**Background**

A university agricultural engineering group works with small citrus growers who lose fruit that drops before picking. Gathering it by hand means stooping all day. The group wants a small orange harvesting mobile platform that drives between the trees, picks fallen oranges off the ground and carries them. One machine is needed this year, for growers to watch and students to work on.

**Goals**

- Find an orange lying ahead, lift it and stow it aboard. Fruit is about 66 mm across and at most 0.2 kg.
- Carry 6 kg of fruit, which goes for juice.
- Drive at 0.2 m/s on level ground, climb 10° and turn on the spot, all fully loaded.
- Pass over twigs 20 mm high.
- Work for one hour on a charge, from a 12 V supply.

**Constraints**

- Ready for transport: at most 550 mm long, 400 mm wide and 550 mm high, to fit a car boot.
- Empty mass at most 10 kg, so that one person can lift it.
- It must come through a light shower without electrical damage.
- One switch must stop all motion.
- Students will charge it: a reversed or wrong plug must do no harm.
- Parts and outside work should cost no more than US$3,000, with no tooling to pay off.
- The maker is a small engineering workshop with machine tools, sheet-metal equipment, welding and 3D printers. Its regular suppliers cover casting, cutting, moulding, gears, electronics and coating.

## Design

**What the ground and the fruit ask**

I expect about 8.8 kg empty, so the loaded machine weighs 14.8 kg, or 145 N. A 10° slope takes 145 × sin 10° = 25 N. Turning on the spot is harder, because whatever touches the ground has to scrub sideways.

I compare wheels with belts. Four wheels 24 wide, each sunk until 40 mm touches, press 145 / (4 × 24 × 40) = 0.038 N/mm². Two belts of that width between axles 370 apart would press 0.008 if they spread the load evenly. They have no rollers between the pulleys, so they get only part of the way there. On soft orchard soil I still take the belts and pay for them in turning torque. With an even load and a ground friction of 1, the scrub moment is about 145 × 0.37 / 4 = 13.4 N m. With the belts 319 apart, each must push 42 N. The belt's base runs at 52 mm radius, so that is 2.2 N m a side.

One gearmotor a side would be over its rating of 1.8 N m and close to its driver's limit of 2.3. I fit one at each pulley instead, so each gives about 1.1. On hard ground the load sits at the pulleys and the torque rises, but the belts slip on the ground at 145 / 4 × 0.052 = 1.9 each. That is just over the rating for the seconds of a turn, and under the limit. The slope needs only 25 / 4 × 0.052 = 0.33 N m each. At rated torque the motors still turn at 39 rpm, which is 0.21 m/s at that radius.

**Getting an orange from the nose into the basket**

A sweeping roller with an elevator would be quicker, but it would also gather twigs and stones. An arm takes one fruit at a time, and its parts are cheap to make once.

Its place matters. To reach fruit ahead from the middle of the machine, the cups would have to pass the front of the belts, 240 + 39 = 279 out, and go 179 down. That is 331 in a straight line, and my arm reaches 304. So the pedestal stands at the nose, 162 ahead of the middle, and the basket at the tail. The arm reaches forward and down to the fruit, then swings back over its own top. At the drop the cups pass about 40 above the rim.

With the arm level, the shoulder carries 0.2 × 9.81 × 0.304 = 0.6 N m for the fruit and about 0.8 for the arm. I use 3.4 N m stall servos at turntable, shoulder and elbow, and count half the stall torque, 1.7, as usable for the seconds of a pick. The elbow needs about 0.7. The wrist needs 0.38 from a mini servo good for 0.41, which is the tightest axis. A larger servo there would add load at the elbow and shoulder.

A servo's output shaft should not carry a link alone. Upper arm and forearm are therefore each a pair of 3 mm aluminium plates held apart by cross blocks: the horn drives one side and a small flanged bearing carries the other. Flat plates are laser-cut without tooling, which suits the cost aim better than moulded or cast links. The turntable has a 50 × 65 bearing for the tipping moment, so its servo gives torque only.

The gripper closes two bought strainer bowls round the fruit. A 20-tooth pinion drives a 40-tooth jaw gear, which drives its twin. At stall each cup pushes 0.72 / 2 / 0.081 = 4.4 N, but the fruit is cradled and needs no squeeze. Buying the bowls saves pressing two cups.

**A box that is also the frame**

A tube frame with covers would need both frame and skin. I fold one tray from 1 mm stainless 304, which stands up to rain and acid juice unpainted. Decks and lid close it. Sheet of 1.5 mm would add half of roughly 2.7 kg and bring the machine to about 10.1 kg, over the limit. The floor is 25 above the ground, which clears the twigs.

The pulley must not hang on the gearbox's own bearings. Two belt strands at about 50 N (an estimate) and a quarter of the weight give roughly 106 N on each pulley. A stub axle in two 8 × 22 bearings takes this. Its bending stress at the outer bearing is 106 × 29 / 50 = 62 MPa. Even tripled by the sharp step beside it, that is 186, under the 240 or so that 303 stainless endures in rotating bending. A turned bell lines the motor up with the bearing housing, and a jaw coupling joins the shafts. The rear drives slide in slots and are drawn back by screws to tension the belts, which are endless conveyor belting; moulded tracks would need a tool.

The basket is 304 wire, bent and resistance-welded. Its openings are at most about 40 wide, at the upper corners, so no orange slips through. The polypropylene pad clamps its floor to the deck.

**Power, leads and water**

Two 6 V, 3.3 Ah NiMH packs in series give 12 V and 40 Wh. The servos run from a 7.4 V, 12 A converter; all stalled, they take 3 × 2.5 + 1.8 + 1 = 10.3 A. With the motors limited to 1.76 A each, motors and servos draw 14.1 A at worst and the logic with its camera 0.2. That is 14.3 A, under the 15 A fuse in the packs' link, but only at 12 V. At 10 V, where the Nano stops, the converter takes 7.1 × 12 / 10 = 8.5 A and the sum is 15.7, over the fuse. The Nano's program must therefore keep tracks and arm from working at once.

One rocker on the lid cuts motors and servos, the other the logic. The charging socket is keyed, and behind it are a diode, a resettable fuse and a thermal cut-out on each pack.

Four of the arm's five leads are tied along the links, with slack at the joints. All five leave through the far upright, hang in a loop long enough for the turntable's 170°, and enter the deck by a sealed gland. Below it they dip before rising to the board, so water drips off. The lid lies on foam, the nose sonars and the camera's lens are bedded in silicone, and the floor has four drains. The board is lacquered.

**Putting it together**

The places of the camera's holes are measured on the bought camera before the tray is cut. Clinch parts go into the sheet first. Each drive is built on the bench and bolted in; then come axles, pulleys and belts, then board and packs. The turntable is built on the pedestal top. The arm is built as a unit, gets the turntable's disc screwed under its uprights and is then bolted on. Decks, lid and basket close the job. The lid lifts off for the packs and board, with slack in the switch leads. Three pairs of pieces are reamed together for their dowels and must stay pairs. For one machine that is cheaper than holding the positions separately.

**Check against the brief**

- Find, lift and stow: the reach is met: from the pedestal the cups need 279 − 162 = 117 out and 179 down, 214 of the arm's 304. Finding is to be tested. A sonar cannot tell an orange from a stone, so a colour camera looks out between the two nose sonars. It is of a kind that picks out the fruit itself, since the board's Nano can't process pictures. At 1 m its 60° take in 2 × 1000 × tan 30° = 1155 on 316 points, and an orange covers 66 / 1155 × 316 = 18 of them.
- Fruit of 0.2 kg: to be tested. Shoulder and elbow have torque to spare, but the wrist has only 0.03 N m, and the gripper's mass is an estimate. It must be weighed and the wrist's sum done again before release.
- 6 kg aboard: missed for room. The basket holds about 8.2 litres inside its wires; at 60% fill and 0.93 kg per litre of fruit that is 4.6 kg, and the rest would have to be heaped above the rim. The pad and deck are meant for 60 N. The full load takes 6 / 0.6 / 0.93 = 10.8 litres, so the rim must rise by 2.6 / (0.2 × 0.3) = 43, or more if fruit this large packs looser than 60%, which is to be tried. The cups would then strike it, so the drop has to be worked out anew.
- 0.2 m/s: met, 0.21 at rated torque and more on the level. With the battery down to 10 V and the slope's 0.33 N m, 52 × 10 / 12 − 13 × 0.33 / 1.8 = 41 rpm still gives 0.22.
- 10° slope: met on torque. There are no brakes, so it may creep when parked. The motors nearly meet in the middle, with no room for a brake behind them, so each front pulley needs a pin that a spring pushes in from the box when the power is cut.
- Turn on the spot: met on torque at a friction of 1. If the empty machine grows to 10 kg, each motor gives 16 × 9.81 / 4 × 0.052 = 2.0 N m, still under 2.3. The belts are driven by friction and kept on by flanges 2.5 high, so slip when wet and running off sideways are to be tested.
- 20 mm twigs: met, 25.
- One hour: to be tested. It holds for a mean draw of 35 W. The camera takes about 0.8 W of that. The locks draw on it too, and on the fuse, which has room for them only once tracks and arm take turns.
- 12 V: met, by two 6 V packs in series.
- Size: met, within 550 × 400 × 550. It is 480 long, 486 with the drives fully back, 360 over the axle ends and 478 high with the arm parked. A raised arm stands higher. The tail button may stand out 550 − 486 = 64 behind the belts.
- Mass: met by estimate. I budgeted 7.7 kg, and now expect about 8.8; it is to be weighed. The locks, button, higher basket and rain protection may add 10 − 8.8 = 1.2 kg at most.
- Shower: missed so far, and to be tested once the protection is on. The rockers and arm joints have no boots, and the box drains rather than seals. Rockers and servos need boots, and the hand's sonar, a bare board in the open, needs lacquer and a cover.
- One stop switch: missed in part. It cuts every motor and servo, but the arm then sags, and on a slope the machine may creep. It also sits on the lid, between arm and basket. The stop must become a latching button with a relay for the 15.5 A at 10 V, outside the tail wall and out of the arm's reach. Behind that wall the drives, when fully back, leave 231 − 209 = 22, which is shallow for such a button, so a box for it outside and a place for the relay have to be worked out. Each arm joint that sags needs a light pin lock too: the shoulder has 1.7 − 1.4 = 0.3 N m left, which at elbow and wrist, 103 and 175 out, carries 0.3 / 9.81 / (0.103 + 0.175) = 0.11 kg each. Whether the locks fit beside the joints is to be checked.
- Charging mistakes: guarded against, to be tested.
- US$3,000: not costed. Parts and outside work have to be priced before anything is ordered.

The 1 mm side walls also take the pulleys' overhang, and I want to see how far they flex. Their lean under the 106 N has to be worked out first.

The model that follows doesn't yet have the locks, the tail button, the higher basket or the rain protection. I can't release it for use before all four are in.

design.py (build123d, millimetres) builds the pieces and their assembly, and ends with product, the parts list, where each made piece names the folder of its shop programs. Its other words: bodies: what moves as one, the first standing still; joins: how the copies of a body hold; joints: a tree, each at 0 in the pose drawn; couples: gears, screws, belts and cables; rolls: how it runs on the floor; cables: drawn only; order: each copy with the way it comes from, and how far; show: about six seconds of the product at work; along: threaded on before the wire is fixed; carries: the load of its use; yearly: how many are made in a year; spec: the ratings, loads, sizes and flows of such a product; drives: what moves each axis; tools: tool points with their payload; tolerances: datums, sizes and fits that matter, by piece. Part 1 of 4:

FILE: design.py
"""A tracked platform with a five-servo arm that gathers fallen oranges into a wire basket."""

import math
from collections import namedtuple

from build123d import *


# ---------------------------------------------------------------- sizes

PITCH = {2: 0.4, 3: 0.5, 4: 0.7, 8: 1.25, 12: 1, 25: 1.5}  # ISO metric coarse, and the fine threads of the charging socket and the cable gland
CLEAR = {2: 2.4, 3: 3.4, 4: 4.5}
SINK = {3: 6.8, 4: 9.0}  # ISO 10642 heads
EDGE = 0.4  # lead-in on bores, spigots and shaft ends
PRESS = 0.01  # interference at bearing rings
SLIP, PILOT = 0.02, 0.04  # clearance of shafts and dowels, and of spigots

# Tray, decks and lid
SHEET, FOLD = 1.0, 1.0  # stainless sheet, inside bend radius
CORNER = SHEET + FOLD
NOSE, TAIL, HALF = -224, 232, 135
FLOOR, SILL, ROOF = 25, 80, 94  # heights of the underside, the lips and the raised middle
BAY = (-114, 22)
BAY_X = sum(BAY) / 2
LIP, TAB, RELIEF = 15, 20, 2
INSET = 8  # screw centres from an edge
DECK_HALF, DECK_CORNER, DECK_FLANGE, DECK_SCREW_Y = 133.5, 3, 18, 44
SIDE_SCREW_X = (-155, 45)
END_SCREWS = [(x, s * DECK_SCREW_Y) for x in (NOSE + INSET, TAIL - INSET) for s in (-1, 1)]
SIDE_SCREWS = [(x, s * (HALF - INSET)) for x in SIDE_SCREW_X for s in (-1, 1)]
LID_SCREWS = [(x, s * DECK_SCREW_Y) for x in (BAY[0] + DECK_FLANGE / 2, BAY[1] - DECK_FLANGE / 2) for s in (-1, 1)]
LID_SEAM_Y, LID_SEAM, LID_TACK = -95, (0.3, 0.25), (5, 1)
GASKET_T, GASKET_W, GASKET_EYE, LID_GAP = 3, 6, 13, 2  # foam under the lid's edges; standoffs leave it this gap, a squeeze of a third
FLANGE_Z = ROOF - LID_GAP - SHEET  # underside of the decks' flanges
DRAIN_D, DRAINS = 4, [(x, y) for x in BAY for y in (-120, 120)]  # in the floor, under the lid's corners
CLINCH_HOLE, STANDOFF_HOLE, STUD_HOLE = 5.4, {3: 4.2, 4: 7.1}, 3.0
POST, POST_H, POST_SCREW_Z = 15, 34, 68
POST_Y = HALF - SHEET - POST / 2
TIE_BAR, TIE_X, TIE_Z = 8, 96, 52
SWITCH_Y, SWITCH_BEZEL, SWITCH_CUT, SWITCH_DEPTH, SWITCH_TILT = 14, (31, 25, 2), (28.5, 22), 18, 12  # KCD4 rocker

# Tracks; the _Y of a drive's piece is its distance from the middle of the chassis
AXLE_X, AXLE_Z = 185, 55
TENSION, TENSION_SCREW_L = (-4, 6), 35  # travel of the rear drives in their slots, and the screws that draw them back
PULLEY_D, DRUM_D, PULLEY_W, PULLEY_FLANGE, PULLEY_Y = 107, 102, 29, 1.8, 145  # the track between the flanges takes the widest belt cut to ISO 15147
RECESS_D, RECESS, DISH_D, DISH, BOSS_D, BOSS = 92, 2, 83, 8, 37, 6
DIMPLES, DIMPLE_D, DIMPLE, DIMPLE_PCD = 8, 10, 1.5, 68
POCKET_D, POCKET, POCKET_HUB_D, POCKET_HUB = 97, 18, 24, 5
BELT_W, BELT_BASE, BELT_RIBS = 24, 2, 196
BELT_L = 1056  # inside, as bought; on the pulleys it is stretched by 0.4%, about 50 N a strand
SEAT_D, KEY, KEY_L, KEY_DEPTH = 10, 3, 12, (1.8, 1.4)  # DIN 6885 key, depth in shaft and hub
SHOULDER_D, SHOULDER_L, COLLAR_D, STUD_D = 11.5, 3, 14, 8
AXLE_OUT, AXLE_FLAT, AXLE_FLAT_L = 180, 0.5, 8
THREAD_RELIEF = (6.2, 2.5)
CENTRE_HOLE = (3, 1.5)  # in the axle's outer end
CLIP, CLIP_D, CLIP_T, CLIP_FLOAT = 6, 12, 0.7, 0.2  # DIN 6799
Bearing = namedtuple("Bearing", "bore outside width flange flange_t")
AXLE_BEARING = Bearing(8, 22, 7, 25, 1.5)  # F608
PIVOT_BEARING = Bearing(3, 8, 4, 9.5, 0.9)  # F693
TURN_BEARING = Bearing(50, 65, 7, 0, 0)  # 6810
AXLE_SEAT, PIVOT_SEAT, TURN_SEAT = (b.outside - PRESS for b in (AXLE_BEARING, PIVOT_BEARING, TURN_BEARING))
JOURNAL_D, SPIGOT_D = AXLE_BEARING.bore - SLIP, TURN_BEARING.bore + PRESS
HOUSING_L, HOUSING_D, HOUSING_FLANGE_D, HOUSING_FLANGE, HOUSING_BOLTS = 22, 34, 47, 7, 28
HOUSING_SINK, AXLE_HOLE = (25.4, 1.7), 16
HOUSING_Y = HALF - SHEET - HOUSING_L
BEARING_Y = (HOUSING_Y - AXLE_BEARING.flange_t, HALF - SHEET - HOUSING_SINK[1] + AXLE_BEARING.flange_t)
CORNER_Y = sum(BEARING_Y) / 2  # the corner screws point at the housings, between their bearings
SEAT_Y = (PULLEY_Y + POCKET_HUB, PULLEY_Y + PULLEY_W - BOSS - 0.5)
KEY_Y = sum(SEAT_Y) / 2
COUPLING_D, COUPLING_L, COUPLING_Y, COUPLING_HUB = 20, 25, 83.5, 8.5  # jaw coupling
SPIDER_W, SPIDER_CORE, SPIDER_LEG = 6, 9, 4
MOTOR_Y, MOTOR_PCD, MOTOR_THREAD = 80, 28, 5  # 36 mm planetary gearmotor
GEARBOX, MOTOR_CAN, MOTOR_BOSS = (36, 34), (31, 40), (22, 2)  # diameter, length
# Each shaft ends with its hub, 1 short of the spider; the motors are ordered with their shafts cut to this length
MOTOR_SHAFT, AXLE_IN = (8, COUPLING_Y + COUPLING_HUB - MOTOR_Y), COUPLING_Y + COUPLING_L - COUPLING_HUB
MOTOR_SCREWS = [(MOTOR_PCD / 2 * math.cos(a), MOTOR_PCD / 2 * math.sin(a)) for a in map(math.radians, (45, 135, 225, 315))]
BRACKET_D, BRACKET_FLATS, BRACKET_T, BRACKET_WINDOW, BRACKET_WINDOW_Z = 38, 37, 4, (28, 14, 3), 19
BRACKET_L = HALF - SHEET - HOUSING_FLANGE - MOTOR_Y

# Electrics
BOARD, BOARD_HOLES, BOARD_LIFT = (96, 116, 1.6), (88, 108), 8
Socket = namedtuple("Socket", "x y poles pitch turn")  # upright keyed plugs on the board
SERVO_NAMES, SONAR_NAMES = ("turntable", "shoulder", "elbow", "wrist", "grip"), ("near sonar", "far sonar", "hand sonar")
SOCKETS = {
    "battery": Socket(-8, -47, 2, 7.2, 0), "power switch": Socket(11, -47, 2, 7.2, 0),  # XT60, male and female
    "converter in": Socket(28.5, -47, 2, 5, 180), "converter out": Socket(28, 50, 2, 5, 180),  # XT30, female and male
    "logic switch": Socket(-1.5, -34, 2, 3, 0), "charger": Socket(-41, -43, 2, 5, 0),  # Molex Micro-Fit 3.0 and JST NV: neither fits the other, or a wheel's JST VH
    **{f"{end} {side} wheel": Socket(35.5, s * y, 2, 3.96, 90) for end, y in (("front", 8), ("rear", 24)) for side, s in (("near", -1), ("far", 1))},
    **{name: Socket(8 * k - 38, 32, 3, 2.54, 90) for k, name in enumerate(SERVO_NAMES)},  # Molex KK 254
    "far cut-out": Socket(-32, -43, 2, 2.54, 0), "near cut-out": Socket(-24.5, -43, 2, 2.54, 0),
    **{name: Socket(12 * k - 38, -30, 4, 2.54, 0) for k, name in enumerate(SONAR_NAMES)},
    "camera": Socket(-42, 0, 4, 2, 90),  # JST PH, which fits no sonar's socket
}
PACK, PACK_Y = (69, 43, 43), 93
STRAP_W, STRAP_FOOT, STRAP_STUD, STRAP_EAR = 20, 13, 44, 28
FOAM, FOAM_GAP, FOAM_X, FOAM_SIDE_Z = (30, 18, 2), 1.4, 17, 26  # pads on all six sides of a pack, squeezed by 30%
FUSE_HOLDER, FUSE_EAR, FUSE_LEAD = (24, 28, 12), (14, 10, 2), (-26, 6)  # in-line holder for a mini blade fuse, on its back
CONVERTER, CONVERTER_SCREW_Z = (60, 44, 18), (35, 67)
CUT_OUT, CUT_OUT_Z, CUT_OUT_LEADS = (20, 7.5, 3.5), 12, 3  # KSD9700 bimetal switch, on the inner side of each pack
JACK_X, JACK_Z, JACK_L, JACK_PINS = -90, 45, 13, 4  # GX12 keyed socket
JACK_THREAD, JACK_FLANGE, JACK_NOSE, JACK_BORE, JACK_NUT = (12, 6), (15, 1.5), 7, 9, (15, 3)
JACK_HOLE = JACK_THREAD[0] + 0.2
SONAR, SONAR_HOLE, SONAR_CAN, SONAR_PITCH = (45, 20, 1.6), (20.5, 8.25), (16, 12), 26  # HC-SR04
SONAR_SCREWS = [(-SONAR_HOLE[0], SONAR_HOLE[1]), (SONAR_HOLE[0], -SONAR_HOLE[1])]
WALL_SONAR_Y, WALL_SONAR_Z = 45, 45
WALL_SONAR_GAP = SONAR_CAN[1] - 1  # the cans end flush with the nose
CAN_HOLE, CAN_BEAD = SONAR_CAN[0] + 0.5, 2  # a bead of silicone fills the ring round each can
CAMERA, CAMERA_LENS, CAMERA_Z, CAMERA_PLUG = (42, 38, 1.6), (14, 12), 50, (0, -12, -3)  # between the nose's sonars, on the same spacers
CAMERA_SCREWS, LENS_HOLE = [(-18, 16), (18, -16)], CAMERA_LENS[0] + 0.5
GROMMET_HOLE, GROMMET_D, GROMMET_BORE, GROMMET_LIP = 16, 19, 13, 1.5  # the bore passes a four-way plug
GLAND_AT, GLAND_THREAD, GLAND_BORE, GLAND_HEX, GLAND_H, GLAND_NUT = (-148, 90), (25, 8), 18, 29, 27, (32, 5)  # M25 x 1.5; it passes a four-way plug too
SEAL_Z, SEAL_PCD, SEAL_HOLE, SEAL_SQUEEZE = (16, 26), 10.5, 4, 0.6  # its slit seal, with a hole for each of the arm's five leads; the dome nut draws it in by this much
SLEEVE_Z = (11, 31)  # there a glue-lined shrink sleeve makes each lead round and tight
THIN_D, THICK_D, CUT_OUT_D = 2, 3, 1.5  # silicone wire of 0.75, 2 and 0.35 mm2
# A servo's lead has three cores of 0.25 mm2, each 1.2 across, and a sonar's four; they are drawn rolled together, also where they lie flat
SERVO_LEAD_D, SONAR_LEAD_D, LEAD_PITCH = 2.6, 2.9, 2.9
P_CLIP_BORE, LINK_CLIP_BORE, P_CLIP_T, P_CLIP_W, P_CLIP_REACH = SERVO_LEAD_D + SONAR_LEAD_D, THICK_D, 1, 9, 9  # for the hand's two leads, and for one thick wire

# Servos; sizes along the shaft count from the front of the lugs
Servo = namedtuple("Servo", "length width shaft lug lug_t below top hole hole_y screw sleeve")
LARGE = Servo(53, 26, 13, 8, 3, 35, 7, 4.5, (-7.5, 7.5), 3, 3)
MINI = Servo(28, 13, 7, 5.3, 2, 22, 5, 3, (0,), 2, 1)
WRIST = MINI._replace(length=29, shaft=8, below=25)
SERVO_BOSS, SERVO_COLLAR, SERVO_STUB, SERVO_PLAY, OUTPUT_THREAD = 1.2, 0.3, (8, 7), 0.25, 6.5
SPLINE_TEETH, SPLINE_D, SPLINE_ROOT, SPLINE_L, SPLINE_PLAY = 25, 5.9, 5.4, 3.5, 0.04  # 25T servo spline
HORN_D, HORN_T, HORN_H, HORN_PCD, HORN_EYE, HORN_RECESS = 20, 2.5, 4.5, 14, 6, 1
HORN_SCREWS = [(HORN_PCD / 2, 0), (0, HORN_PCD / 2), (-HORN_PCD / 2, 0), (0, -HORN_PCD / 2)]
LARGE_SEAT, MINI_SEAT = (s.top + SERVO_BOSS + SERVO_COLLAR for s in (LARGE, MINI))
HORN_FACE = LARGE_SEAT + HORN_H

# Pedestal and turntable
ARM_X, DECK_Z = -162, SILL + SHEET
PEDESTAL, TOP_T = (92, 132, 55), 4
WALL_W, WALL_H, WALL_T, FACING_W = PEDESTAL[0] - 2 * SHEET, PEDESTAL[2] - TOP_T, 12, 72
WALL_Y = (PEDESTAL[1] - WALL_T) / 2
WALL_WINDOW, WALL_WINDOW_Z, WALL_FOOT_X = (64, 23, 5), 25.5, 30
COVER_SCREW_Z = (16, 42)
TOP_Z = DECK_Z + PEDESTAL[2]
LEAD_HOLE = (35, 44)  # in the deck, for the turntable servo's lead
DISC_D, DISC_T, RING_H, DISC_GAP = 92, 5, 13.5, 0.5
RING_BORE, RING_SINK, RING_BOLT = 61, (71, 5), 28
HUB_H = RING_H + DISC_GAP
HUB_FLANGE, HUB_SHOULDER_D, HUB_BORE, HUB_SHORT, CLAMP_PCD = (70, 5), 54, 26, 0.2, 38
DISC_SCREWS = [(x, y) for x in (-29, 29) for y in (-10, 10)]
RING_SCREWS = [(x, y) for x in (-RING_BOLT, RING_BOLT) for y in (-RING_BOLT, RING_BOLT)]
CLAMP_SCREWS = [(CLAMP_PCD / 2 * math.cos(a), CLAMP_PCD / 2 * math.sin(a)) for a in map(math.radians, (45, 135, 225, 315))]
PLATE = 3  # aluminium plate of the arm
SPACER_HEX, SPACER_L, SPACER_STUD, SPACER_THREAD = 7, 10, 10, 7  # male-female M4
MOUNT_HOLE, MOUNT_LIP, EYELET, EYELET_FLANGE = 5, (7, 1), (3.1, 3.8), (7, 0.4)  # the turntable servo's rubber mounts and their eyelets
MOUNT_GAP = MOUNT_LIP[1] + EYELET_FLANGE[1]  # from the servo's lugs to their plate
TURN_HORN_Z = HORN_FACE - TOP_T - SPACER_L - PLATE - MOUNT_GAP
CLAMP_BOSS_D, CLAMP_SPIGOT = 24, 2
TURN_DOWEL, DISC_DOWELS, RING_DOWELS = (3, 10), [(0, -20), (0, 20)], [(-39, 0), (39, 0)]  # ISO 2338
DISC_Z = TOP_Z + HUB_H + DISC_T

# Arm; in each link x runs along it, y along the pitch axes
YAW, UPPER_ANGLE, ELBOW_BEND, JAW_OPEN = 21, 110, 62, 55
SHOULDER_Z, UPPER_L, FORE_L = 218, 103, 72
UPRIGHT_W, UPRIGHT_T, UPRIGHT_OVER, UPRIGHT_SCREW = 42, 5, 28, 14
UPRIGHT_LEAD_HOLE = -43  # below the shoulder, in the far upright
PIVOT_STANDOFF, PIVOT_HOLE = 4, 3.1  # a clinch standoff stands proud of its plate, and bears on the inner ring only
PIVOT_GAP = PIVOT_BEARING.flange_t + PIVOT_STANDOFF - PLATE
FORE_HALF = 15
UPPER_NEAR_Y = -FORE_HALF - PIVOT_GAP - PLATE
UPPER_FAR_Y = FORE_HALF + HORN_FACE + LARGE.lug_t
UPRIGHT_Y = (UPPER_NEAR_Y - HORN_FACE, UPPER_FAR_Y + PLATE + PIVOT_GAP)
LINK_W, NECK_W, FAR_W, HORN_END_D = 42, 20, 38, 24
BLOCK_T, BLOCK_SCREW, BLOCK_W = 8, 13, 36
UPPER_BLOCK_X, UPPER_STEP_X, UPPER_CROWN, UPPER_OVER = 59, 53, 7.5, 50
UPPER_WINDOW = (68, 95.5, 31)
FORE_ENDS, FORE_BLOCK_X, FORE_WINDOW, BAR_W = (-30, 66), (-22.5, 59.5), (5, 49, 31), 22
EAR_R, NOSE_R, SCALLOP_R = 7.5, 14.5, 13
WRIST_HUB_R, WRIST_HUB_L, WRIST_HUB_HEEL, WRIST_BORE, WRIST_SET_Y = 11, 16, 9, 6, -3.5
WRIST_SCREWS, WRIST_DOWELS, WRIST_DOWEL = [(7.5, -3.6), (12.6, 0.1)], [(6, 0.8), (13, -4.3)], (2, 8)  # in the gripper plate
WRIST_HORN_TURN = 25  # brings the horn's two screws clear of the gripper plate's
PIN_NOSE, PIN_L = (4.6, 0.6), 8
WRIST_HORN_Y = FORE_HALF - MINI_SEAT - HORN_H
WRIST_HUB_Y = (-7, WRIST_HORN_Y + HORN_RECESS)

# Gripper; z is square to its plate, toward the sonar
PALM_Z, PALM_HALF, PALM_X, PALM_TONGUE = 7, 22.5, (3, 14, 55, 80.5), 24
PALM_ROOT_Y, PALM_CLIP_X = (WRIST_HUB_Y[0], WRIST_HORN_Y - 0.5), 49.5
MODULE, JAW_TEETH, PINION_TEETH, GEAR_W, BACKLASH = 0.8, 40, 20, 4, 0.1
GRIP_SERVO = (25, -9)
JAW_Y = MODULE * JAW_TEETH / 2
JAW_X = GRIP_SERVO[0] + math.sqrt((MODULE * (JAW_TEETH + PINION_TEETH) / 2) ** 2 - (JAW_Y + GRIP_SERVO[1]) ** 2)
GEAR_Z = PALM_Z + PLATE - MINI_SEAT - GEAR_W
GEAR_HUB_D, GEAR_BORE, GEAR_PLAY, GEAR_SCREW = 12, 6, 0.1, 10
GEAR_H = PALM_Z - GEAR_Z - GEAR_PLAY
GEAR_PHASE = 90 / JAW_TEETH  # a quarter tooth, so that one gear serves both jaws
BUSH_D, BUSH_FLANGE, BUSH_L = GEAR_BORE - 0.05, (9, 1), GEAR_H + 2 * GEAR_PLAY
JAW_T, JAW_L, JAW_R, JAW_EYE, JAW_TIP = 2, 81, 14, 10, 8
CUP_D, BAND_H, BAND_T, BAND_SLIT, CUP_GAP = 78, 10, 1.2, 0.2, 0.1
JAW_TAB = 4  # locates the finger in its band for welding
BAND_SLOT = (JAW_T + 0.2, JAW_TAB + 0.2)
BOWL_DEPTH, BOWL_HEM, MESH_T, MESH_PITCH, MESH_WIRE = 30, 3, 0.4, 3.2, 0.8
HAND_SONAR_X, HAND_SONAR_GAP = 55.5, 18
TIE_W, TIE_T, TIE_ROOM, TIE_BESIDE, FORE_TIE_X, UPPER_TIE_X, ELBOW_TIE_X = 2.5, 1, 4, 11, 29, 45, 66
WRIST_TIE_Y, WRIST_TIE_SPAN = 24, (-6, 6)  # round the wrist servo's case; the leads cross its back this near the wrist's axis

# Basket
BASKET_X, RIM_Z, RIM, BASKET_FLOOR = 130, 275, (105, 155), (72, 104)  # half sizes along x and y
WIRE, RIM_WIRE, HOOP_WIRE, WIRE_BEND, HOOK_TAIL = 2.5, 4, 3, 5, 10
WIRES, TOP_PITCH, FLOOR_PITCH = (8, 5), 36, 23  # those that span x, those that span y
WIRE_Z = (DECK_Z + 1.5 * WIRE, DECK_Z + 0.5 * WIRE)
RIM_R, HOOP_R, HOOP_Z, HOOP_GAP = 22, 18, (92, 179), 0.2
PAD, PAD_Z = (134, 196, 4), DECK_Z + 2 * WIRE
PAD_STOP = (STANDOFF_HOLE[4] + WIRE) / 2 + 0.4  # the pad's standoffs stand in four corners of the floor's grid, and locate it
PAD_SCREWS = [(x * (2 * FLOOR_PITCH - PAD_STOP), y * (2.5 * FLOOR_PITCH - PAD_STOP)) for x in (-1, 1) for y in (-1, 1)]
ORANGE_D = 66
BOTTOM_ORANGES = [(134, -79), (102, -21), (174, -21), (106, 45), (173, 56)]
# The others: about where each lies, the oranges under it, and the wires that it leans on (axis, pitches from the middle, side)
TOP_ORANGES = [((78, -83, 158), [1], [(0, -3.5, -1), (0, -2.5, -1)]), ((182, 18, 176), [3, 5], [(0, 0.5, 1)]), ((180, -68, 169), [1, 3], [(0, -2.5, 1)]),
               ((132, -25, 182), [2, 7, 8], []), ((79, 89, 164), [4], [(1, 2, 1), (0, 3.5, -1)]), ((70, -31, 204), [9], [(0, -1.5, -1), (0, -0.5, -1)])]

UP, DOWN = (0, 0, 1), (0, 0, -1)
BASE = (Align.CENTER, Align.CENTER, Align.MIN)
HANG = (Align.CENTER, Align.CENTER, Align.MAX)

# ---------------------------------------------------------------- holes that are drilled, tapped or reamed

Bore = namedtuple("Bore", "kind d at along depth through")


def bores(kind, d, points, along, depth, through=False):
    """Holes of one kind: "drill", "ream", "seat" (reamed, with a lead-in), "tap" (d is the thread) or "sink" (for a countersunk screw of size d)."""
    return [Bore(kind, d, tuple(p), along, depth, through) for p in points]


def plate_bores(kind, d, points, t, from_below=False):
    """Holes right through a plate that lies on z = 0."""
    return bores(kind, d, [(*p, 0 if from_below else t) for p in points], UP if from_below else DOWN, t, True)


def lug_holes(servo):
    return [(x, y) for x in (-servo.shaft - servo.hole, servo.length - servo.shaft + servo.hole) for y in servo.hole_y]


def block_screws(*xs):
    return [(x, s * BLOCK_SCREW) for x in xs for s in (-1, 1)]


def horn_bores():
    return plate_bores("drill", CLEAR[3], HORN_SCREWS, PLATE)


def radial_bores(kind, d, radius, z, depth):
    """Four holes through a round wall, toward the z axis."""
    return [b for x, y in ((1, 0), (0, 1), (-1, 0), (0, -1)) for b in bores(kind, d, [(radius * x, radius * y, z)], (-x, -y, 0), depth, True)]


def block_bores(length):
    return [b for z, way in ((0, UP), (length, DOWN)) for b in bores("tap", 4, [(*p, z) for p in block_screws(0)], way, 8.5)]


HOUSING_SCREWS = [(x * HOUSING_BOLTS / 2, y * HOUSING_BOLTS / 2) for x in (-1, 1) for y in (-1, 1)]
TIE_BAR_L = 2 * (HALF - SHEET)
UPPER_BLOCK_L, FORE_BLOCK_L = UPPER_FAR_Y - UPPER_NEAR_Y - PLATE, 2 * (FORE_HALF - PLATE)
UPRIGHT_FOOT = DISC_Z - SHOULDER_Z
UPRIGHT_SCREWS = [(x, y + UPRIGHT_T / 2) for x in (-UPRIGHT_SCREW, UPRIGHT_SCREW) for y in UPRIGHT_Y]
FOOT_BORES = bores("tap", 3, [(UPRIGHT_FOOT, y, UPRIGHT_T / 2) for y in (-UPRIGHT_SCREW, UPRIGHT_SCREW)], (1, 0, 0), 8)
GEAR_SCREWS = [(s * GEAR_SCREW * math.cos(math.radians(GEAR_PHASE)), -s * GEAR_SCREW * math.sin(math.radians(GEAR_PHASE))) for s in (-1, 1)]
WRIST_HUB_W = WRIST_HUB_Y[1] - WRIST_HUB_Y[0]
WRIST_HORN_SCREWS = [(s * HORN_PCD / 2 * math.cos(math.radians(WRIST_HORN_TURN)), s * HORN_PCD / 2 * math.sin(math.radians(WRIST_HORN_TURN))) for s in (-1, 1)]


def on_wrist_hub(points):
    """Points of the gripper plate, on the hub's flat."""
    return [(x, -PALM_Z, y - WRIST_HUB_Y[0]) for x, y in points]


HOLES = {
    "Lid post": bores("tap", 4, [(0, 0, 0)], DOWN, 9) + bores("tap", 4, [(0, POST / 2, POST_SCREW_Z - ROOF)], (0, -1, 0), POST, True),
    "Tie bar": bores("tap", 4, [(0, 0, 0)], UP, 9) + bores("tap", 4, [(0, 0, TIE_BAR_L)], DOWN, 9),
    "Bearing housing": bores("tap", 4, [(*p, HOUSING_L) for p in HOUSING_SCREWS], DOWN, HOUSING_FLANGE, True)
    + radial_bores("tap", 4, HOUSING_D / 2, CORNER_Y - HOUSING_Y, 7),
    "Motor bracket": plate_bores("drill", CLEAR[3], MOTOR_SCREWS, BRACKET_T, True) + radial_bores("drill", CLEAR[4], BRACKET_D / 2, CORNER_Y - MOTOR_Y, 3),
    "Pedestal wall": bores("tap", 4, [(0, WALL_H, WALL_T / 2)], (0, -1, 0), 9.5)
    + bores("tap", 4, [(x, 0, WALL_T / 2) for x in (-WALL_FOOT_X, WALL_FOOT_X)], (0, 1, 0), 9)
    + [b for s in (-1, 1) for b in bores("tap", 3, [(s * WALL_W / 2, y, WALL_T / 2) for y in COVER_SCREW_Z], (-s, 0, 0), 6.5)],
    "Pedestal top": plate_bores("sink", 4, [(0, -WALL_Y), (0, WALL_Y)], TOP_T) + plate_bores("ream", TURN_DOWEL[0] + SLIP, RING_DOWELS, TOP_T),
    "Bearing ring": bores("tap", 4, [(*p, 0) for p in RING_SCREWS], UP, 10.2) + plate_bores("ream", TURN_DOWEL[0] - SLIP, RING_DOWELS, RING_H, True),
    "Turntable hub": bores("tap", 4, [(*p, HUB_H) for p in DISC_SCREWS], DOWN, HUB_FLANGE[1], True)
    + bores("tap", 3, [(*p, HUB_SHORT) for p in CLAMP_SCREWS], UP, 6) + plate_bores("ream", TURN_DOWEL[0] - SLIP, DISC_DOWELS, HUB_H),
    "Clamp disc": bores("drill", CLEAR[3], [(*p, CLAMP_SPIGOT) for p in HORN_SCREWS], DOWN, CLAMP_SPIGOT - TURN_HORN_Z, True)
    + bores("drill", CLEAR[3], [(*p, 0) for p in CLAMP_SCREWS], DOWN, PLATE, True),
    "Servo plate": plate_bores("drill", MOUNT_HOLE, lug_holes(LARGE), PLATE),
    "Turntable disc": plate_bores("sink", 3, UPRIGHT_SCREWS, DISC_T, True) + plate_bores("drill", CLEAR[4], DISC_SCREWS, DISC_T)
    + plate_bores("ream", TURN_DOWEL[0] + SLIP, DISC_DOWELS, DISC_T),
    "Near upright": FOOT_BORES + plate_bores("tap", 3, [(-x, y) for x, y in lug_holes(LARGE)], UPRIGHT_T),
    "Far upright": FOOT_BORES + plate_bores("seat", PIVOT_SEAT, [(0, 0)], UPRIGHT_T, True),
    "Upper arm near plate": horn_bores() + plate_bores("sink", 4, block_screws(UPPER_BLOCK_X), PLATE, True)
    + plate_bores("seat", PIVOT_SEAT, [(UPPER_L, 0)], PLATE),
    "Upper arm far plate": plate_bores("drill", STANDOFF_HOLE[3], [(0, 0)], PLATE) + plate_bores("sink", 4, block_screws(UPPER_BLOCK_X), PLATE)
    + plate_bores("drill", CLEAR[3], [(UPPER_L + x, y) for x, y in lug_holes(LARGE)], PLATE),
    "Upper arm block": block_bores(UPPER_BLOCK_L),
    "Forearm near plate": plate_bores("drill", STANDOFF_HOLE[3], [(0, 0)], PLATE) + plate_bores("sink", 4, block_screws(*FORE_BLOCK_X), PLATE, True),
    "Forearm far plate": horn_bores() + plate_bores("sink", 4, block_screws(*FORE_BLOCK_X), PLATE)
    + plate_bores("tap", 2, [(FORE_L - x, y) for x, y in lug_holes(WRIST)], PLATE),
    "Forearm block": block_bores(FORE_BLOCK_L),
    "Wrist block": block_bores(FORE_BLOCK_L),
    "Wrist hub": plate_bores("seat", WRIST_BORE, [(0, 0)], WRIST_HUB_W - HORN_RECESS, True) + plate_bores("sink", 3, WRIST_HORN_SCREWS, WRIST_HUB_W - HORN_RECESS, True)
    + bores("tap", 3, on_wrist_hub(WRIST_SCREWS), (0, 1, 0), 6) + bores("ream", WRIST_DOWEL[0] - SLIP, on_wrist_hub(WRIST_DOWELS), (0, 1, 0), 6)
    + bores("tap", 3, [(0, WRIST_HUB_R, WRIST_SET_Y - WRIST_HUB_Y[0])], (0, -1, 0), WRIST_HUB_R - 2.5, True),
    "Gripper plate": plate_bores("drill", CLEAR[3], WRIST_SCREWS, PLATE) + plate_bores("ream", WRIST_DOWEL[0] + SLIP, WRIST_DOWELS, PLATE)
    + plate_bores("tap", 3, [(PALM_CLIP_X, 0)], PLATE)
    + plate_bores("drill", PIVOT_HOLE, [(JAW_X, -JAW_Y), (JAW_X, JAW_Y)], PLATE)
    + plate_bores("tap", 2, [(GRIP_SERVO[0] + y, GRIP_SERVO[1] + x) for x, y in lug_holes(MINI)], PLATE)
    + plate_bores("drill", CLEAR[2], [(HAND_SONAR_X + x, y) for x, y in SONAR_SCREWS], PLATE),
    "Jaw gear": plate_bores("tap", 3, GEAR_SCREWS, GEAR_W, True),
    "Basket pad": plate_bores("sink", 4, PAD_SCREWS, PAD[2]),
}

# Each pair is screwed together, and its two dowel holes are drilled and reamed through both pieces to the press size. The plate is then taken off,
# and its holes are opened to the slip size with a floating reamer; the two stay a pair
DOWELLED = [["Pedestal top", "Bearing ring"], ["Turntable disc", "Turntable hub"], ["Gripper plate", "Wrist hub"]]


def drill(holes):
    """Cuts such holes into the part that is being built. A blind thread has two pitches of core hole and the drill's point under it."""
    for h in holes:
        with Locations(Plane(h.at, z_dir=h.along)):
            d = CLEAR[h.d] if h.kind == "sink" else h.d
            Cylinder(d / 2, h.depth, align=BASE, mode=Mode.SUBTRACT)
            if h.kind == "sink":
                Cone(SINK[h.d] / 2, d / 2, (SINK[h.d] - d) / 2, align=BASE, mode=Mode.SUBTRACT)
            if h.kind == "seat":
                Cone(d / 2 + EDGE, d / 2, EDGE, align=BASE, mode=Mode.SUBTRACT)
            if h.kind in ("tap", "ream") and not h.through:
                core, depth = (d - PITCH[d], h.depth + 2 * PITCH[d]) if h.kind == "tap" else (round(d - 0.2, 1), h.depth + 0.5)
                Cylinder(core / 2, depth, align=BASE, mode=Mode.SUBTRACT)
                with Locations((0, 0, depth)):
                    Cone(core / 2, 0, 0.3 * core, align=BASE, mode=Mode.SUBTRACT)


# ---------------------------------------------------------------- sketches that several pieces use


def fold_section(path, t, r, plane):
    """Section of a folded sheet whose middle follows path, with square bends of inside radius r."""
    with BuildSketch(plane) as section:
        with BuildLine():
            FilletPolyline(*path, radius=r + t / 2)
        trace(line_width=t)
    return section.sketch


def half_section(points):
    """Half section of a turned piece, from (radius, z) corners."""
    with BuildSketch(Plane.XZ) as section:
        Polygon(*points, align=None)
    return section.sketch


def span(x0, x1, width, radius=0, mode=Mode.ADD):
    """A rectangle from x0 to x1, centred on the x axis, in the sketch that is being built."""
    with Locations(((x0 + x1) / 2, 0)):
        RectangleRounded(x1 - x0, width, radius, mode=mode) if radius else Rectangle(x1 - x0, width, mode=mode)


def servo_window(servo, at=(0, 0), turn=0, play=SERVO_PLAY):
    with Locations(Location(at, turn)):
        span(-servo.shaft - play, servo.length - servo.shaft + play, servo.width + 2 * play, 1.5, Mode.SUBTRACT)


def round_holes(d, points):
    with Locations(*points):
        Circle(d / 2, mode=Mode.SUBTRACT)


def spline_points(play=0):
    return [(((SPLINE_ROOT if k % 2 else SPLINE_D) + play) / 2 * math.cos(k * math.pi / SPLINE_TEETH),
             ((SPLINE_ROOT if k % 2 else SPLINE_D) + play) / 2 * math.sin(k * math.pi / SPLINE_TEETH)) for k in range(2 * SPLINE_TEETH)]


def spline(play=0, z=0):
    with BuildSketch(Plane.XY.offset(z)) as section:
        Polygon(*spline_points(play), align=None)
    return section.sketch


def gear_outline(teeth):
    """Involute teeth of 20 degrees, the first on the x axis."""
    pitch = MODULE * teeth / 2
    base, root, tip = pitch * math.cos(math.radians(20)), pitch - 1.25 * MODULE, pitch + MODULE
    involute = lambda r: math.tan(a := math.acos(min(base / r, 1))) - a
    half = lambda r: (math.pi * MODULE / 2 - BACKLASH) / (2 * pitch) + involute(pitch) - involute(r)
    point = lambda k, side, r: (r * math.cos(a := 2 * math.pi * k / teeth + side * half(r)), r * math.sin(a))
    with BuildSketch() as outline:
        with BuildLine():
            for k in range(teeth):
                ThreePointArc(point(k, -1, base), point(k, -1, pitch), point(k, -1, tip))
                Line(point(k, -1, tip), point(k, 1, tip))
                ThreePointArc(point(k, 1, tip), point(k, 1, pitch), point(k, 1, base))
                Polyline(point(k, 1, base), point(k, 1, root), point(k + 1, -1, root), point(k + 1, -1, base))
        make_face()
    return outline.sketch


def flat(blank, t, holes=()):
    """A plate cut to blank, then drilled."""
    with BuildPart() as plate:
        extrude(blank, t)
        drill(holes)
    return plate.part


# ---------------------------------------------------------------- chassis

SIDE_WALL_X = (NOSE + SHEET + CORNER, TAIL - SHEET - CORNER)
SIDE_LIPS = [(SIDE_WALL_X[0], BAY[0] - RELIEF), (BAY[1] + RELIEF, SIDE_WALL_X[1])]
END_HALF, END_LIP_HALF = HALF - SHEET - CORNER, DECK_SCREW_Y + INSET
TAB_Z = (FLOOR + 2 * CORNER, SILL - 2 * CORNER)
STUDS = [(BAY_X + x, y) for y in (-PACK_Y, PACK_Y) for x in (-STRAP_STUD, STRAP_STUD)]
BOARD_SCREWS = [(x * BOARD_HOLES[0] / 2, y * BOARD_HOLES[1] / 2) for x in (-1, 1) for y in (-1, 1)]


def tray_holes():
    """Holes of each face of the tray: (diameter, slot travel along x, two coordinates on that face)."""
    sides = [(d, travel, x + dx, AXLE_Z + dz) for travel, x in ((0, -AXLE_X), (TENSION[1] - TENSION[0], AXLE_X + sum(TENSION) / 2))
             for d, dx, dz in [(AXLE_HOLE, 0, 0), *[(CLEAR[4], *p) for p in HOUSING_SCREWS]]]
    sides += [(CLEAR[4], 0, BAY_X, POST_SCREW_Z), (CLEAR[4], 0, TIE_X, TIE_Z)]
    corners = [(CLEAR[4], 0, s * CORNER_Y, AXLE_Z) for s in (-1, 1)]
    sonars = [(CAN_HOLE, 0, y + s * SONAR_PITCH / 2, WALL_SONAR_Z) for y in (-WALL_SONAR_Y, WALL_SONAR_Y) for s in (-1, 1)]
    sonars += [(CLEAR[2], 0, y + dy, WALL_SONAR_Z - dz) for y in (-WALL_SONAR_Y, WALL_SONAR_Y) for dy, dz in SONAR_SCREWS]
    camera = [(LENS_HOLE, 0, 0, CAMERA_Z), *[(CLEAR[2], 0, dy, CAMERA_Z - dz) for dy, dz in CAMERA_SCREWS]]
    floor = [(STUD_HOLE, 0, *p) for p in STUDS] + [(STANDOFF_HOLE[3], 0, BAY_X + x, y) for x, y in BOARD_SCREWS] + [(DRAIN_D, 0, *p) for p in DRAINS]
    return {"floor": floor, "near": sides, "far": sides + [(JACK_HOLE, 0, JACK_X, JACK_Z)],
            "nose": corners + sonars + camera, "tail": corners + [(CLEAR[4], 0, 0, z) for z in CONVERTER_SCREW_Z],
            "nose tabs": [(CLINCH_HOLE, *c[1:]) for c in corners], "tail tabs": corners, "lips": [(CLINCH_HOLE, 0, *p) for p in END_SCREWS + SIDE_SCREWS]}


def hole_pattern(holes, plane=Plane.XY):
    with BuildSketch(plane) as pattern:
        for d, travel, u, v in holes:
            with Locations((u, v)):
                SlotCenterToCenter(travel, d) if travel else Circle(d / 2)
    return pattern.sketch


def make_tray():
    """One folded box: floor, side walls that rise to the lid, end walls, corner tabs and lips for the decks."""
    m, holes = SHEET / 2, tray_holes()
    with BuildPart() as tray:
        extrude(fold_section([(m - HALF, SILL - CORNER), (m - HALF, FLOOR + m), (HALF - m, FLOOR + m), (HALF - m, SILL - CORNER)],
                             SHEET, FOLD, Plane.YZ.offset(SIDE_WALL_X[0])), SIDE_WALL_X[1] - SIDE_WALL_X[0], dir=(1, 0, 0))
        extrude(fold_section([(NOSE + m, SILL - CORNER), (NOSE + m, FLOOR + m), (TAIL - m, FLOOR + m), (TAIL - m, SILL - CORNER)],
                             SHEET, FOLD, Plane.XZ.offset(END_HALF)), 2 * END_HALF, dir=(0, 1, 0))
        for s in (-1, 1):
            with Locations((BAY_X, s * (HALF - m), FLOOR + CORNER)):
                Box(BAY[1] - BAY[0], SHEET, ROOF - FLOOR - CORNER, align=BASE)
            for x0, x1 in SIDE_LIPS:
                lip = [(s * (HALF - m), TAB_Z[1]), (s * (HALF - m), SILL - m), (s * (HALF - LIP), SILL - m)]
                extrude(fold_section(lip, SHEET, FOLD, Plane.YZ.offset(x0)), x1 - x0, dir=(1, 0, 0))
        for x, way in ((NOSE, 1), (TAIL, -1)):
            lip = [(x + way * m, TAB_Z[1]), (x + way * m, SILL - m), (x + way * LIP, SILL - m)]
            extrude(fold_section(lip, SHEET, FOLD, Plane.XZ.offset(END_LIP_HALF)), 2 * END_LIP_HALF, dir=(0, 1, 0))
            for s in (-1, 1):
                with Locations((x + way * m, s * (END_LIP_HALF + RELIEF + END_HALF) / 2, SILL)):
                    Box(SHEET, END_HALF - END_LIP_HALF - RELIEF, 2 * CORNER, align=HANG)
                face = x + way * (SHEET + m)
                tab = [(face + way * TAB, s * (HALF - m)), (face, s * (HALF - m)), (face, s * (HALF - TAB))]
                extrude(fold_section(tab, SHEET, FOLD, Plane.XY.offset(TAB_Z[0])), TAB_Z[1] - TAB_Z[0], dir=UP)
        for face, plane in (("floor", Plane.XY.offset(FLOOR)), ("lips", Plane.XY.offset(SILL - SHEET)),
                            ("near", Plane.XZ.offset(HALF - SHEET)), ("far", Plane.XZ.offset(-HALF)),
                            ("nose", Plane.YZ.offset(NOSE)), ("tail", Plane.YZ.offset(TAIL - SHEET)),
                            ("nose tabs", Plane.YZ.offset(NOSE + SHEET)), ("tail tabs", Plane.YZ.offset(TAIL - 2 * SHEET))):
            extrude(hole_pattern(holes[face], plane), SHEET, dir=plane.z_dir, mode=Mode.SUBTRACT)
    return tray.part


WALL_FEET = [(ARM_X + x, y) for x in (-WALL_FOOT_X, WALL_FOOT_X) for y in (-WALL_Y, WALL_Y)]
DECK_ENDS = {-1: (NOSE, BAY[0]), 1: (TAIL, BAY[1])}  # each deck covers the edge of its end wall


def deck_holes(way):
    """Holes of the front (-1) or rear (1) deck and of its flange."""
    mine = lambda points: [p for p in points if (p[0] - BAY_X) * way > 0]
    deck = [(CLEAR[4], 0, *p) for p in mine(END_SCREWS + SIDE_SCREWS + WALL_FEET)]
    if way < 0:
        deck += [(GROMMET_HOLE, 0, ARM_X + LEAD_HOLE[0], LEAD_HOLE[1]), (GLAND_THREAD[0] + 0.3, 0, *GLAND_AT)]
    else:
        deck += [(STANDOFF_HOLE[4], 0, BASKET_X + x, y) for x, y in PAD_SCREWS]
    return deck, [(STANDOFF_HOLE[4], 0, *p) for p in mine(LID_SCREWS)]


def deck(way):
    """A deck with a riser, and a flange that carries the lid."""
    (end, riser), m, rise = DECK_ENDS[way], SHEET / 2, FLANGE_Z - SILL
    with BuildPart() as panel:
        path = [(end, m), (riser - way * m, m), (riser - way * m, rise + m), (riser - way * DECK_FLANGE, rise + m)]
        extrude(fold_section(path, SHEET, FOLD, Plane.XZ.offset(DECK_HALF)), 2 * DECK_HALF, dir=(0, 1, 0))
        fillet(panel.edges().filter_by(Axis.Z).filter_by_position(Axis.X, end - m, end + m), DECK_CORNER)
        for holes, z in zip(deck_holes(way), (0, rise)):
            extrude(hole_pattern(holes, Plane.XY.offset(z)), SHEET, dir=UP, mode=Mode.SUBTRACT)
    return panel.part


def make_front_deck():
    return deck(-1)


def make_rear_deck():
    return deck(1)


LID_L = BAY[1] - BAY[0] - 2 * CORNER
LID_SEAM_ENDS = [(s * (LID_L / 2 - 6), LID_SEAM_Y) for s in (-1, 1)]


def lid_blank():
    with BuildSketch() as blank:
        RectangleRounded(LID_L, 2 * HALF, 2)
        round_holes(CLEAR[4], [(x - BAY_X, y) for x, y in LID_SCREWS] + [(0, -POST_Y), (0, POST_Y)])
        with Locations((0, -SWITCH_Y), (0, SWITCH_Y)):
            Rectangle(*SWITCH_CUT, mode=Mode.SUBTRACT)
    return blank.sketch


def make_lid():
    with BuildPart() as lid:
        extrude(lid_blank(), SHEET)
        with Locations((0, LID_SEAM_Y, SHEET)):
            Box(2 * LID_SEAM_ENDS[1][0], *LID_SEAM, align=HANG, mode=Mode.SUBTRACT)
    return lid.part


GASKET_SCREWS = [(DECK_FLANGE / 2 - CORNER, s * DECK_SCREW_Y) for s in (-1, 1)]


def lid_gasket_blank():
    """A strip from wall to wall under the lid's edge (x = 0), with an eye round each standoff."""
    with BuildSketch() as blank:
        span(0, GASKET_W, 2 * (HALF - SHEET), 0.5)
        with Locations(*GASKET_SCREWS):
            Circle(GASKET_EYE / 2)
        round_holes(STANDOFF_HOLE[4], GASKET_SCREWS)
    return blank.sketch


def make_lid_gasket():
    return flat(lid_gasket_blank(), GASKET_T)


def make_lid_post():
    with BuildPart() as post:
        Box(POST, POST, POST_H, align=HANG)
        drill(HOLES["Lid post"])
    return post.part


def make_tie_bar():
    with BuildPart() as bar:
        Box(TIE_BAR, TIE_BAR, TIE_BAR_L, align=BASE)
        drill(HOLES["Tie bar"])
    return bar.part


STRAP_SPAN, STRAP_EAR_SPAN, STRAP_H = (size + 2 * FOAM_GAP for size in PACK)
STRAP_EAR_W = FOAM[0]


def make_battery_strap():
    """A hat over the pack, with an ear down each side and a hole on top for a stud."""
    m, x, y, top = SHEET / 2, STRAP_SPAN / 2 + SHEET / 2, STRAP_EAR_SPAN / 2 + SHEET / 2, STRAP_H + SHEET / 2
    with BuildPart() as strap:
        hat = [(-x - STRAP_FOOT, m), (-x, m), (-x, top), (x, top), (x, m), (x + STRAP_FOOT, m)]
        extrude(fold_section(hat, SHEET, FOLD, Plane.XZ.offset(STRAP_W / 2)), STRAP_W, dir=(0, 1, 0))
        ears = [(-y, top - STRAP_EAR), (-y, top), (y, top), (y, top - STRAP_EAR)]
        extrude(fold_section(ears, SHEET, FOLD, Plane.YZ.offset(-STRAP_EAR_W / 2)), STRAP_EAR_W, dir=(1, 0, 0))
        with Locations((-STRAP_STUD, 0), (STRAP_STUD, 0)):
            Cylinder(CLEAR[3] / 2, SHEET, align=BASE, mode=Mode.SUBTRACT)
        with Locations((0, 0, STRAP_H)):
            Cylinder(STUD_HOLE / 2, SHEET, align=BASE, mode=Mode.SUBTRACT)
    return strap.part


def socket_pin(name, k):
    x, y, poles, pitch, turn = SOCKETS[name]
    along = (k - (poles - 1) / 2) * pitch
    return x + along * math.cos(math.radians(turn)), y + along * math.sin(math.radians(turn))


def make_control_board():
    with BuildPart() as board:
        with BuildSketch():
            Rectangle(*BOARD[:2])
            round_holes(3.2, BOARD_SCREWS)
        extrude(amount=BOARD[2])
    return board.part


# ---------------------------------------------------------------- tracks


def make_pulley():
    """Flanged drum with a dished, dimpled outer face; z = 0 is the face toward the chassis."""
    rim, drum, web, boss = PULLEY_D / 2, DRUM_D / 2, PULLEY_W - DISH, PULLEY_W - BOSS
    near, far = PULLEY_FLANGE, PULLEY_W - PULLEY_FLANGE  # the belt's track; its edges are broken, so that they cut neither belt nor hand
    with BuildPart() as pulley:
        revolve(half_section([
            (SEAT_D / 2, POCKET_HUB + EDGE), (SEAT_D / 2 + EDGE, POCKET_HUB), (POCKET_HUB_D / 2, POCKET_HUB), (POCKET_HUB_D / 2, POCKET),
            (POCKET_D / 2, POCKET), (POCKET_D / 2, 0), (rim - EDGE, 0), (rim, EDGE), (rim, near - EDGE), (rim - EDGE, near), (drum, near),
            (drum, far), (rim - EDGE, far), (rim, far + EDGE), (rim, PULLEY_W - EDGE), (rim - EDGE, PULLEY_W),
            (RECESS_D / 2, PULLEY_W), (RECESS_D / 2, PULLEY_W - RECESS), (DISH_D / 2, PULLEY_W - RECESS), (DISH_D / 2, web),
            (BOSS_D / 2, web), (BOSS_D / 2, boss), (SEAT_D / 2, boss)]), Axis.Z)
        with Locations((0, 0, web)), PolarLocations(DIMPLE_PCD / 2, DIMPLES, 180 / DIMPLES):
            Cylinder(DIMPLE_D / 2, DIMPLE, align=HANG, mode=Mode.SUBTRACT)
        Box(SEAT_D / 2 + KEY_DEPTH[1], KEY, PULLEY_W, align=(Align.MIN, Align.CENTER, Align.MIN), mode=Mode.SUBTRACT)
    return pulley.part

CLIP_Y = (BEARING_Y[0] - CLIP_FLOAT - CLIP_T - 0.05, BEARING_Y[0] - CLIP_FLOAT)


def axle_profile():
    """(radius, distance from the middle of the chassis), from the inner end outward."""
    journal, seat, stud, relief = JOURNAL_D / 2, (SEAT_D - SLIP) / 2, STUD_D / 2, THREAD_RELIEF[0] / 2
    collar = BEARING_Y[1] + SHOULDER_L
    return [(journal - EDGE, AXLE_IN), (journal, AXLE_IN + EDGE), (journal, CLIP_Y[0]), (CLIP / 2, CLIP_Y[0]), (CLIP / 2, CLIP_Y[1]),
            (journal, CLIP_Y[1]), (journal, BEARING_Y[1]), (SHOULDER_D / 2, BEARING_Y[1]), (SHOULDER_D / 2, collar), (COLLAR_D / 2, collar),
            (COLLAR_D / 2, SEAT_Y[0]), (seat, SEAT_Y[0]), (seat, SEAT_Y[1] - EDGE), (seat - EDGE, SEAT_Y[1]), (relief, SEAT_Y[1]),
            (relief, SEAT_Y[1] + THREAD_RELIEF[1]), (stud, SEAT_Y[1] + THREAD_RELIEF[1]), (stud, AXLE_OUT - 1), (stud - 1, AXLE_OUT)]


def make_axle():
    """Stub axle: set-screw flat, clip groove, journal, collar, keyed seat, and M8 stud with a centre hole."""
    centre, floor = CENTRE_HOLE[0] / 2, AXLE_OUT - CENTRE_HOLE[1]
    with BuildPart() as axle:
        revolve(half_section([(0, AXLE_IN), *axle_profile(), (centre, AXLE_OUT), (centre, floor), (0, floor - 0.3 * CENTRE_HOLE[0])]), Axis.Z)
        with Locations((JOURNAL_D / 2 - AXLE_FLAT, 0, AXLE_IN)):
            Box(JOURNAL_D, JOURNAL_D, AXLE_FLAT_L, align=(Align.MIN, Align.CENTER, Align.MIN), mode=Mode.SUBTRACT)
        with BuildSketch(Plane.YZ.offset(SEAT_D / 2 - KEY_DEPTH[0])), Locations((0, KEY_Y)):
            SlotOverall(KEY_L, KEY, rotation=90)
        extrude(amount=KEY, mode=Mode.SUBTRACT)
    return axle.part


def make_bearing_housing():
    """Its body is the spigot for the motor bracket. Of the four threads round it, two take the bracket's screws and one a tension screw."""
    bore, body, flange, neck = AXLE_SEAT / 2, (HOUSING_D - PILOT) / 2, HOUSING_FLANGE_D / 2, HOUSING_L - HOUSING_FLANGE
    sink_r, sink_z = HOUSING_SINK[0] / 2, HOUSING_L - HOUSING_SINK[1]
    with BuildPart() as housing:
        revolve(half_section([(bore, EDGE), (bore + EDGE, 0), (body - EDGE, 0), (body, EDGE), (body, neck), (flange, neck), (flange, HOUSING_L - EDGE),
                              (flange - EDGE, HOUSING_L), (sink_r, HOUSING_L), (sink_r, sink_z), (bore + EDGE, sink_z), (bore, sink_z - EDGE)]), Axis.Z)
        drill(HOLES["Bearing housing"])
    return housing.part


def bracket_window():
    with BuildSketch(Plane.XZ) as window, Locations((0, BRACKET_WINDOW_Z)):
        RectangleRounded(*BRACKET_WINDOW, rotation=90)
    return window.sketch


def make_motor_bracket():
    """A bell that centres the gearmotor's boss (z = 0) on the bearing housing; its windows open on the coupling's set screws and the E-clip."""
    boss, bore, outside = (MOTOR_BOSS[0] + PILOT) / 2, HOUSING_D / 2, BRACKET_D / 2
    with BuildPart() as bracket:
        revolve(half_section([(boss, EDGE), (boss + EDGE, 0), (outside - EDGE, 0), (outside, EDGE), (outside, BRACKET_L), (bore + EDGE, BRACKET_L),
                              (bore, BRACKET_L - EDGE), (bore, BRACKET_T), (boss, BRACKET_T)]), Axis.Z)
        Box(2 * BRACKET_D, BRACKET_FLATS, BRACKET_L, align=BASE, mode=Mode.INTERSECT)
        extrude(bracket_window(), outside, both=True, mode=Mode.SUBTRACT)
        drill(HOLES["Motor bracket"])
    return bracket.part


# ---------------------------------------------------------------- pedestal and turntable


def make_pedestal_wall():
    """End wall, lying on its inner face, with a recess for the facing."""
    with BuildPart() as wall:
        with BuildSketch():
            Rectangle(WALL_W, WALL_H, align=(Align.CENTER, Align.MIN))
            with Locations((0, WALL_WINDOW_Z)):
                RectangleRounded(*WALL_WINDOW, mode=Mode.SUBTRACT)
        extrude(amount=WALL_T)
        with Locations((0, WALL_H / 2, WALL_T)):
            Box(FACING_W, WALL_H, SHEET, align=HANG, mode=Mode.SUBTRACT)
        drill(HOLES["Pedestal wall"])
    return wall.part


def pedestal_facing_blank():
    with BuildSketch() as blank:
        Rectangle(FACING_W - 0.4, WALL_H - 0.4)
    return blank.sketch


def make_pedestal_facing():
    return flat(pedestal_facing_blank(), SHEET)


COVER_SCREWS = [(s * WALL_Y, z) for s in (-1, 1) for z in COVER_SCREW_Z]


def pedestal_cover_blank():
    with BuildSketch() as blank:
        with Locations((0, WALL_H / 2)):
            Rectangle(PEDESTAL[1], WALL_H - 0.4)
        round_holes(CLEAR[3], COVER_SCREWS)
    return blank.sketch


def make_pedestal_cover():
    return flat(pedestal_cover_blank(), SHEET)


def pedestal_top_blank():
    with BuildSketch() as blank:
        RectangleRounded(*PEDESTAL[:2], 1)
        round_holes(RING_BORE, [(0, 0)])
        round_holes(CLEAR[4], RING_SCREWS)
    return blank.sketch


def make_pedestal_top():
    return flat(pedestal_top_blank(), TOP_T, HOLES["Pedestal top"])


def make_bearing_ring():
    seat, outside, sink_z = TURN_SEAT / 2, DISC_D / 2, RING_H - RING_SINK[1]
    with BuildPart() as ring:
        revolve(half_section([(seat, EDGE), (seat + EDGE, 0), (outside - EDGE, 0), (outside, EDGE), (outside, RING_H - EDGE), (outside - EDGE, RING_H),
                              (RING_SINK[0] / 2, RING_H), (RING_SINK[0] / 2, sink_z), (RING_BORE / 2, sink_z), (RING_BORE / 2, TURN_BEARING.width),
                              (seat, TURN_BEARING.width)]), Axis.Z)
        drill(HOLES["Bearing ring"])
    return ring.part


def make_turntable_hub():
    spigot, shoulder, flange, under = SPIGOT_D / 2, HUB_SHOULDER_D / 2, HUB_FLANGE[0] / 2, HUB_H - HUB_FLANGE[1]
    with BuildPart() as hub:
        revolve(half_section([(HUB_BORE / 2, HUB_SHORT), (spigot - EDGE, HUB_SHORT), (spigot, HUB_SHORT + EDGE), (spigot, TURN_BEARING.width),
                              (shoulder, TURN_BEARING.width), (shoulder, under), (flange, under), (flange, HUB_H - EDGE), (flange - EDGE, HUB_H),
                              (HUB_BORE / 2, HUB_H)]), Axis.Z)
        drill(HOLES["Turntable hub"])
    return hub.part


def make_clamp_disc():
    """Clamps the bearing's inner ring at z = 0. A spigot centres it in the hub, and a recess centres the horn in it."""
    eye, spigot, rim, boss, recess = HORN_EYE / 2, (HUB_BORE - PILOT) / 2, HUB_SHOULDER_D / 2, CLAMP_BOSS_D / 2, (HORN_D + PILOT) / 2
    foot = TURN_HORN_Z - HORN_RECESS
    with BuildPart() as disc:
        revolve(half_section([(eye, CLAMP_SPIGOT), (spigot - EDGE, CLAMP_SPIGOT), (spigot, CLAMP_SPIGOT - EDGE), (spigot, 0), (rim, 0), (rim, -PLATE), (boss, -PLATE),
                              (boss, foot), (recess + EDGE, foot), (recess, foot + EDGE), (recess, TURN_HORN_Z), (eye, TURN_HORN_Z)]), Axis.Z)
        drill(HOLES["Clamp disc"])
    return disc.part


def servo_plate_blank():
    with BuildSketch() as blank:
        RectangleRounded(2 * RING_BOLT + 13, 2 * RING_BOLT + 13, 6.5)
        span(0, LARGE.length - LARGE.shaft + LARGE.lug + 3, LARGE.width + 10, 4)
        servo_window(LARGE, play=2 * SERVO_PLAY)
        round_holes(CLEAR[4], RING_SCREWS)
    return blank.sketch


def make_servo_plate():
    return flat(servo_plate_blank(), PLATE, HOLES["Servo plate"])


def turntable_disc_blank():
    with BuildSketch() as blank:
        Circle(DISC_D / 2)
    return blank.sketch


def make_turntable_disc():
    return flat(turntable_disc_blank(), DISC_T, HOLES["Turntable disc"])


# ---------------------------------------------------------------- arm


def upright_blank(window):
    with BuildSketch() as blank:
        span(UPRIGHT_FOOT, UPRIGHT_OVER, UPRIGHT_W)
        if window:
            servo_window(LARGE, turn=180)
        else:
            round_holes(GROMMET_HOLE, [(UPRIGHT_LEAD_HOLE, 0)])
    return blank.sketch


def make_near_upright():
    return flat(upright_blank(True), UPRIGHT_T, HOLES["Near upright"])


def make_far_upright():
    return flat(upright_blank(False), UPRIGHT_T, HOLES["Far upright"])


def upper_arm_near_blank():
    """A neck from the shoulder horn, then an open frame with the elbow bearing in its crown."""
    half = LINK_W / 2
    with BuildSketch() as blank:
        with BuildLine():
            Polyline((UPPER_L, half), (UPPER_STEP_X, half), (UPPER_STEP_X - 4, NECK_W / 2), (0, NECK_W / 2),
                     (0, -NECK_W / 2), (UPPER_STEP_X - 4, -NECK_W / 2), (UPPER_STEP_X, -half), (UPPER_L, -half))
            ThreePointArc((UPPER_L, -half), (UPPER_L + UPPER_CROWN, 0), (UPPER_L, half))
        make_face()
        fillet(blank.vertices().filter_by_position(Axis.X, UPPER_L - 1, UPPER_L + 1), 8)
        fillet(blank.vertices().filter_by_position(Axis.X, UPPER_STEP_X - 5, UPPER_STEP_X + 1), 2)
        Circle(HORN_END_D / 2)
        span(*UPPER_WINDOW, 3, Mode.SUBTRACT)
        round_holes(HORN_EYE, [(0, 0)])
    return blank.sketch


def make_upper_arm_near_plate():
    return flat(upper_arm_near_blank(), PLATE, HOLES["Upper arm near plate"])


def upper_arm_far_blank():
    """A strip that runs on past the elbow to carry its servo."""
    with BuildSketch() as blank:
        span(0, UPPER_L + UPPER_OVER, FAR_W)
        with Locations((UPPER_L, 0)):
            SlotCenterPoint((-UPPER_L / 2, 0), (0, 0), 2 * UPPER_OVER, mode=Mode.INTERSECT)
        fillet(blank.vertices().filter_by(lambda v: v.X > UPPER_L and abs(v.Y) > 1), 3)
        Circle(FAR_W / 2)
        servo_window(LARGE, (UPPER_L, 0))
        span(UPPER_L - LARGE.shaft - LARGE.sleeve - 0.5, UPPER_L, 7, 1.5, Mode.SUBTRACT)  # lets the lead's sleeve through
    return blank.sketch


def make_upper_arm_far_plate():
    return flat(upper_arm_far_blank(), PLATE, HOLES["Upper arm far plate"])


def cross_block(length, holes):
    with BuildPart() as block:
        Box(BLOCK_T, BLOCK_W, length, align=BASE)
        drill(holes)
    return block.part


def make_upper_arm_block():
    return cross_block(UPPER_BLOCK_L, HOLES["Upper arm block"])


def make_forearm_block():
    return cross_block(FORE_BLOCK_L, HOLES["Forearm block"])


def forearm_near_blank():
    with BuildSketch() as blank:
        span(*FORE_ENDS, LINK_W, 2)
        span(*FORE_WINDOW, 1.5, Mode.SUBTRACT)
    return blank.sketch


def make_forearm_near_plate():
    return flat(forearm_near_blank(), PLATE, HOLES["Forearm near plate"])
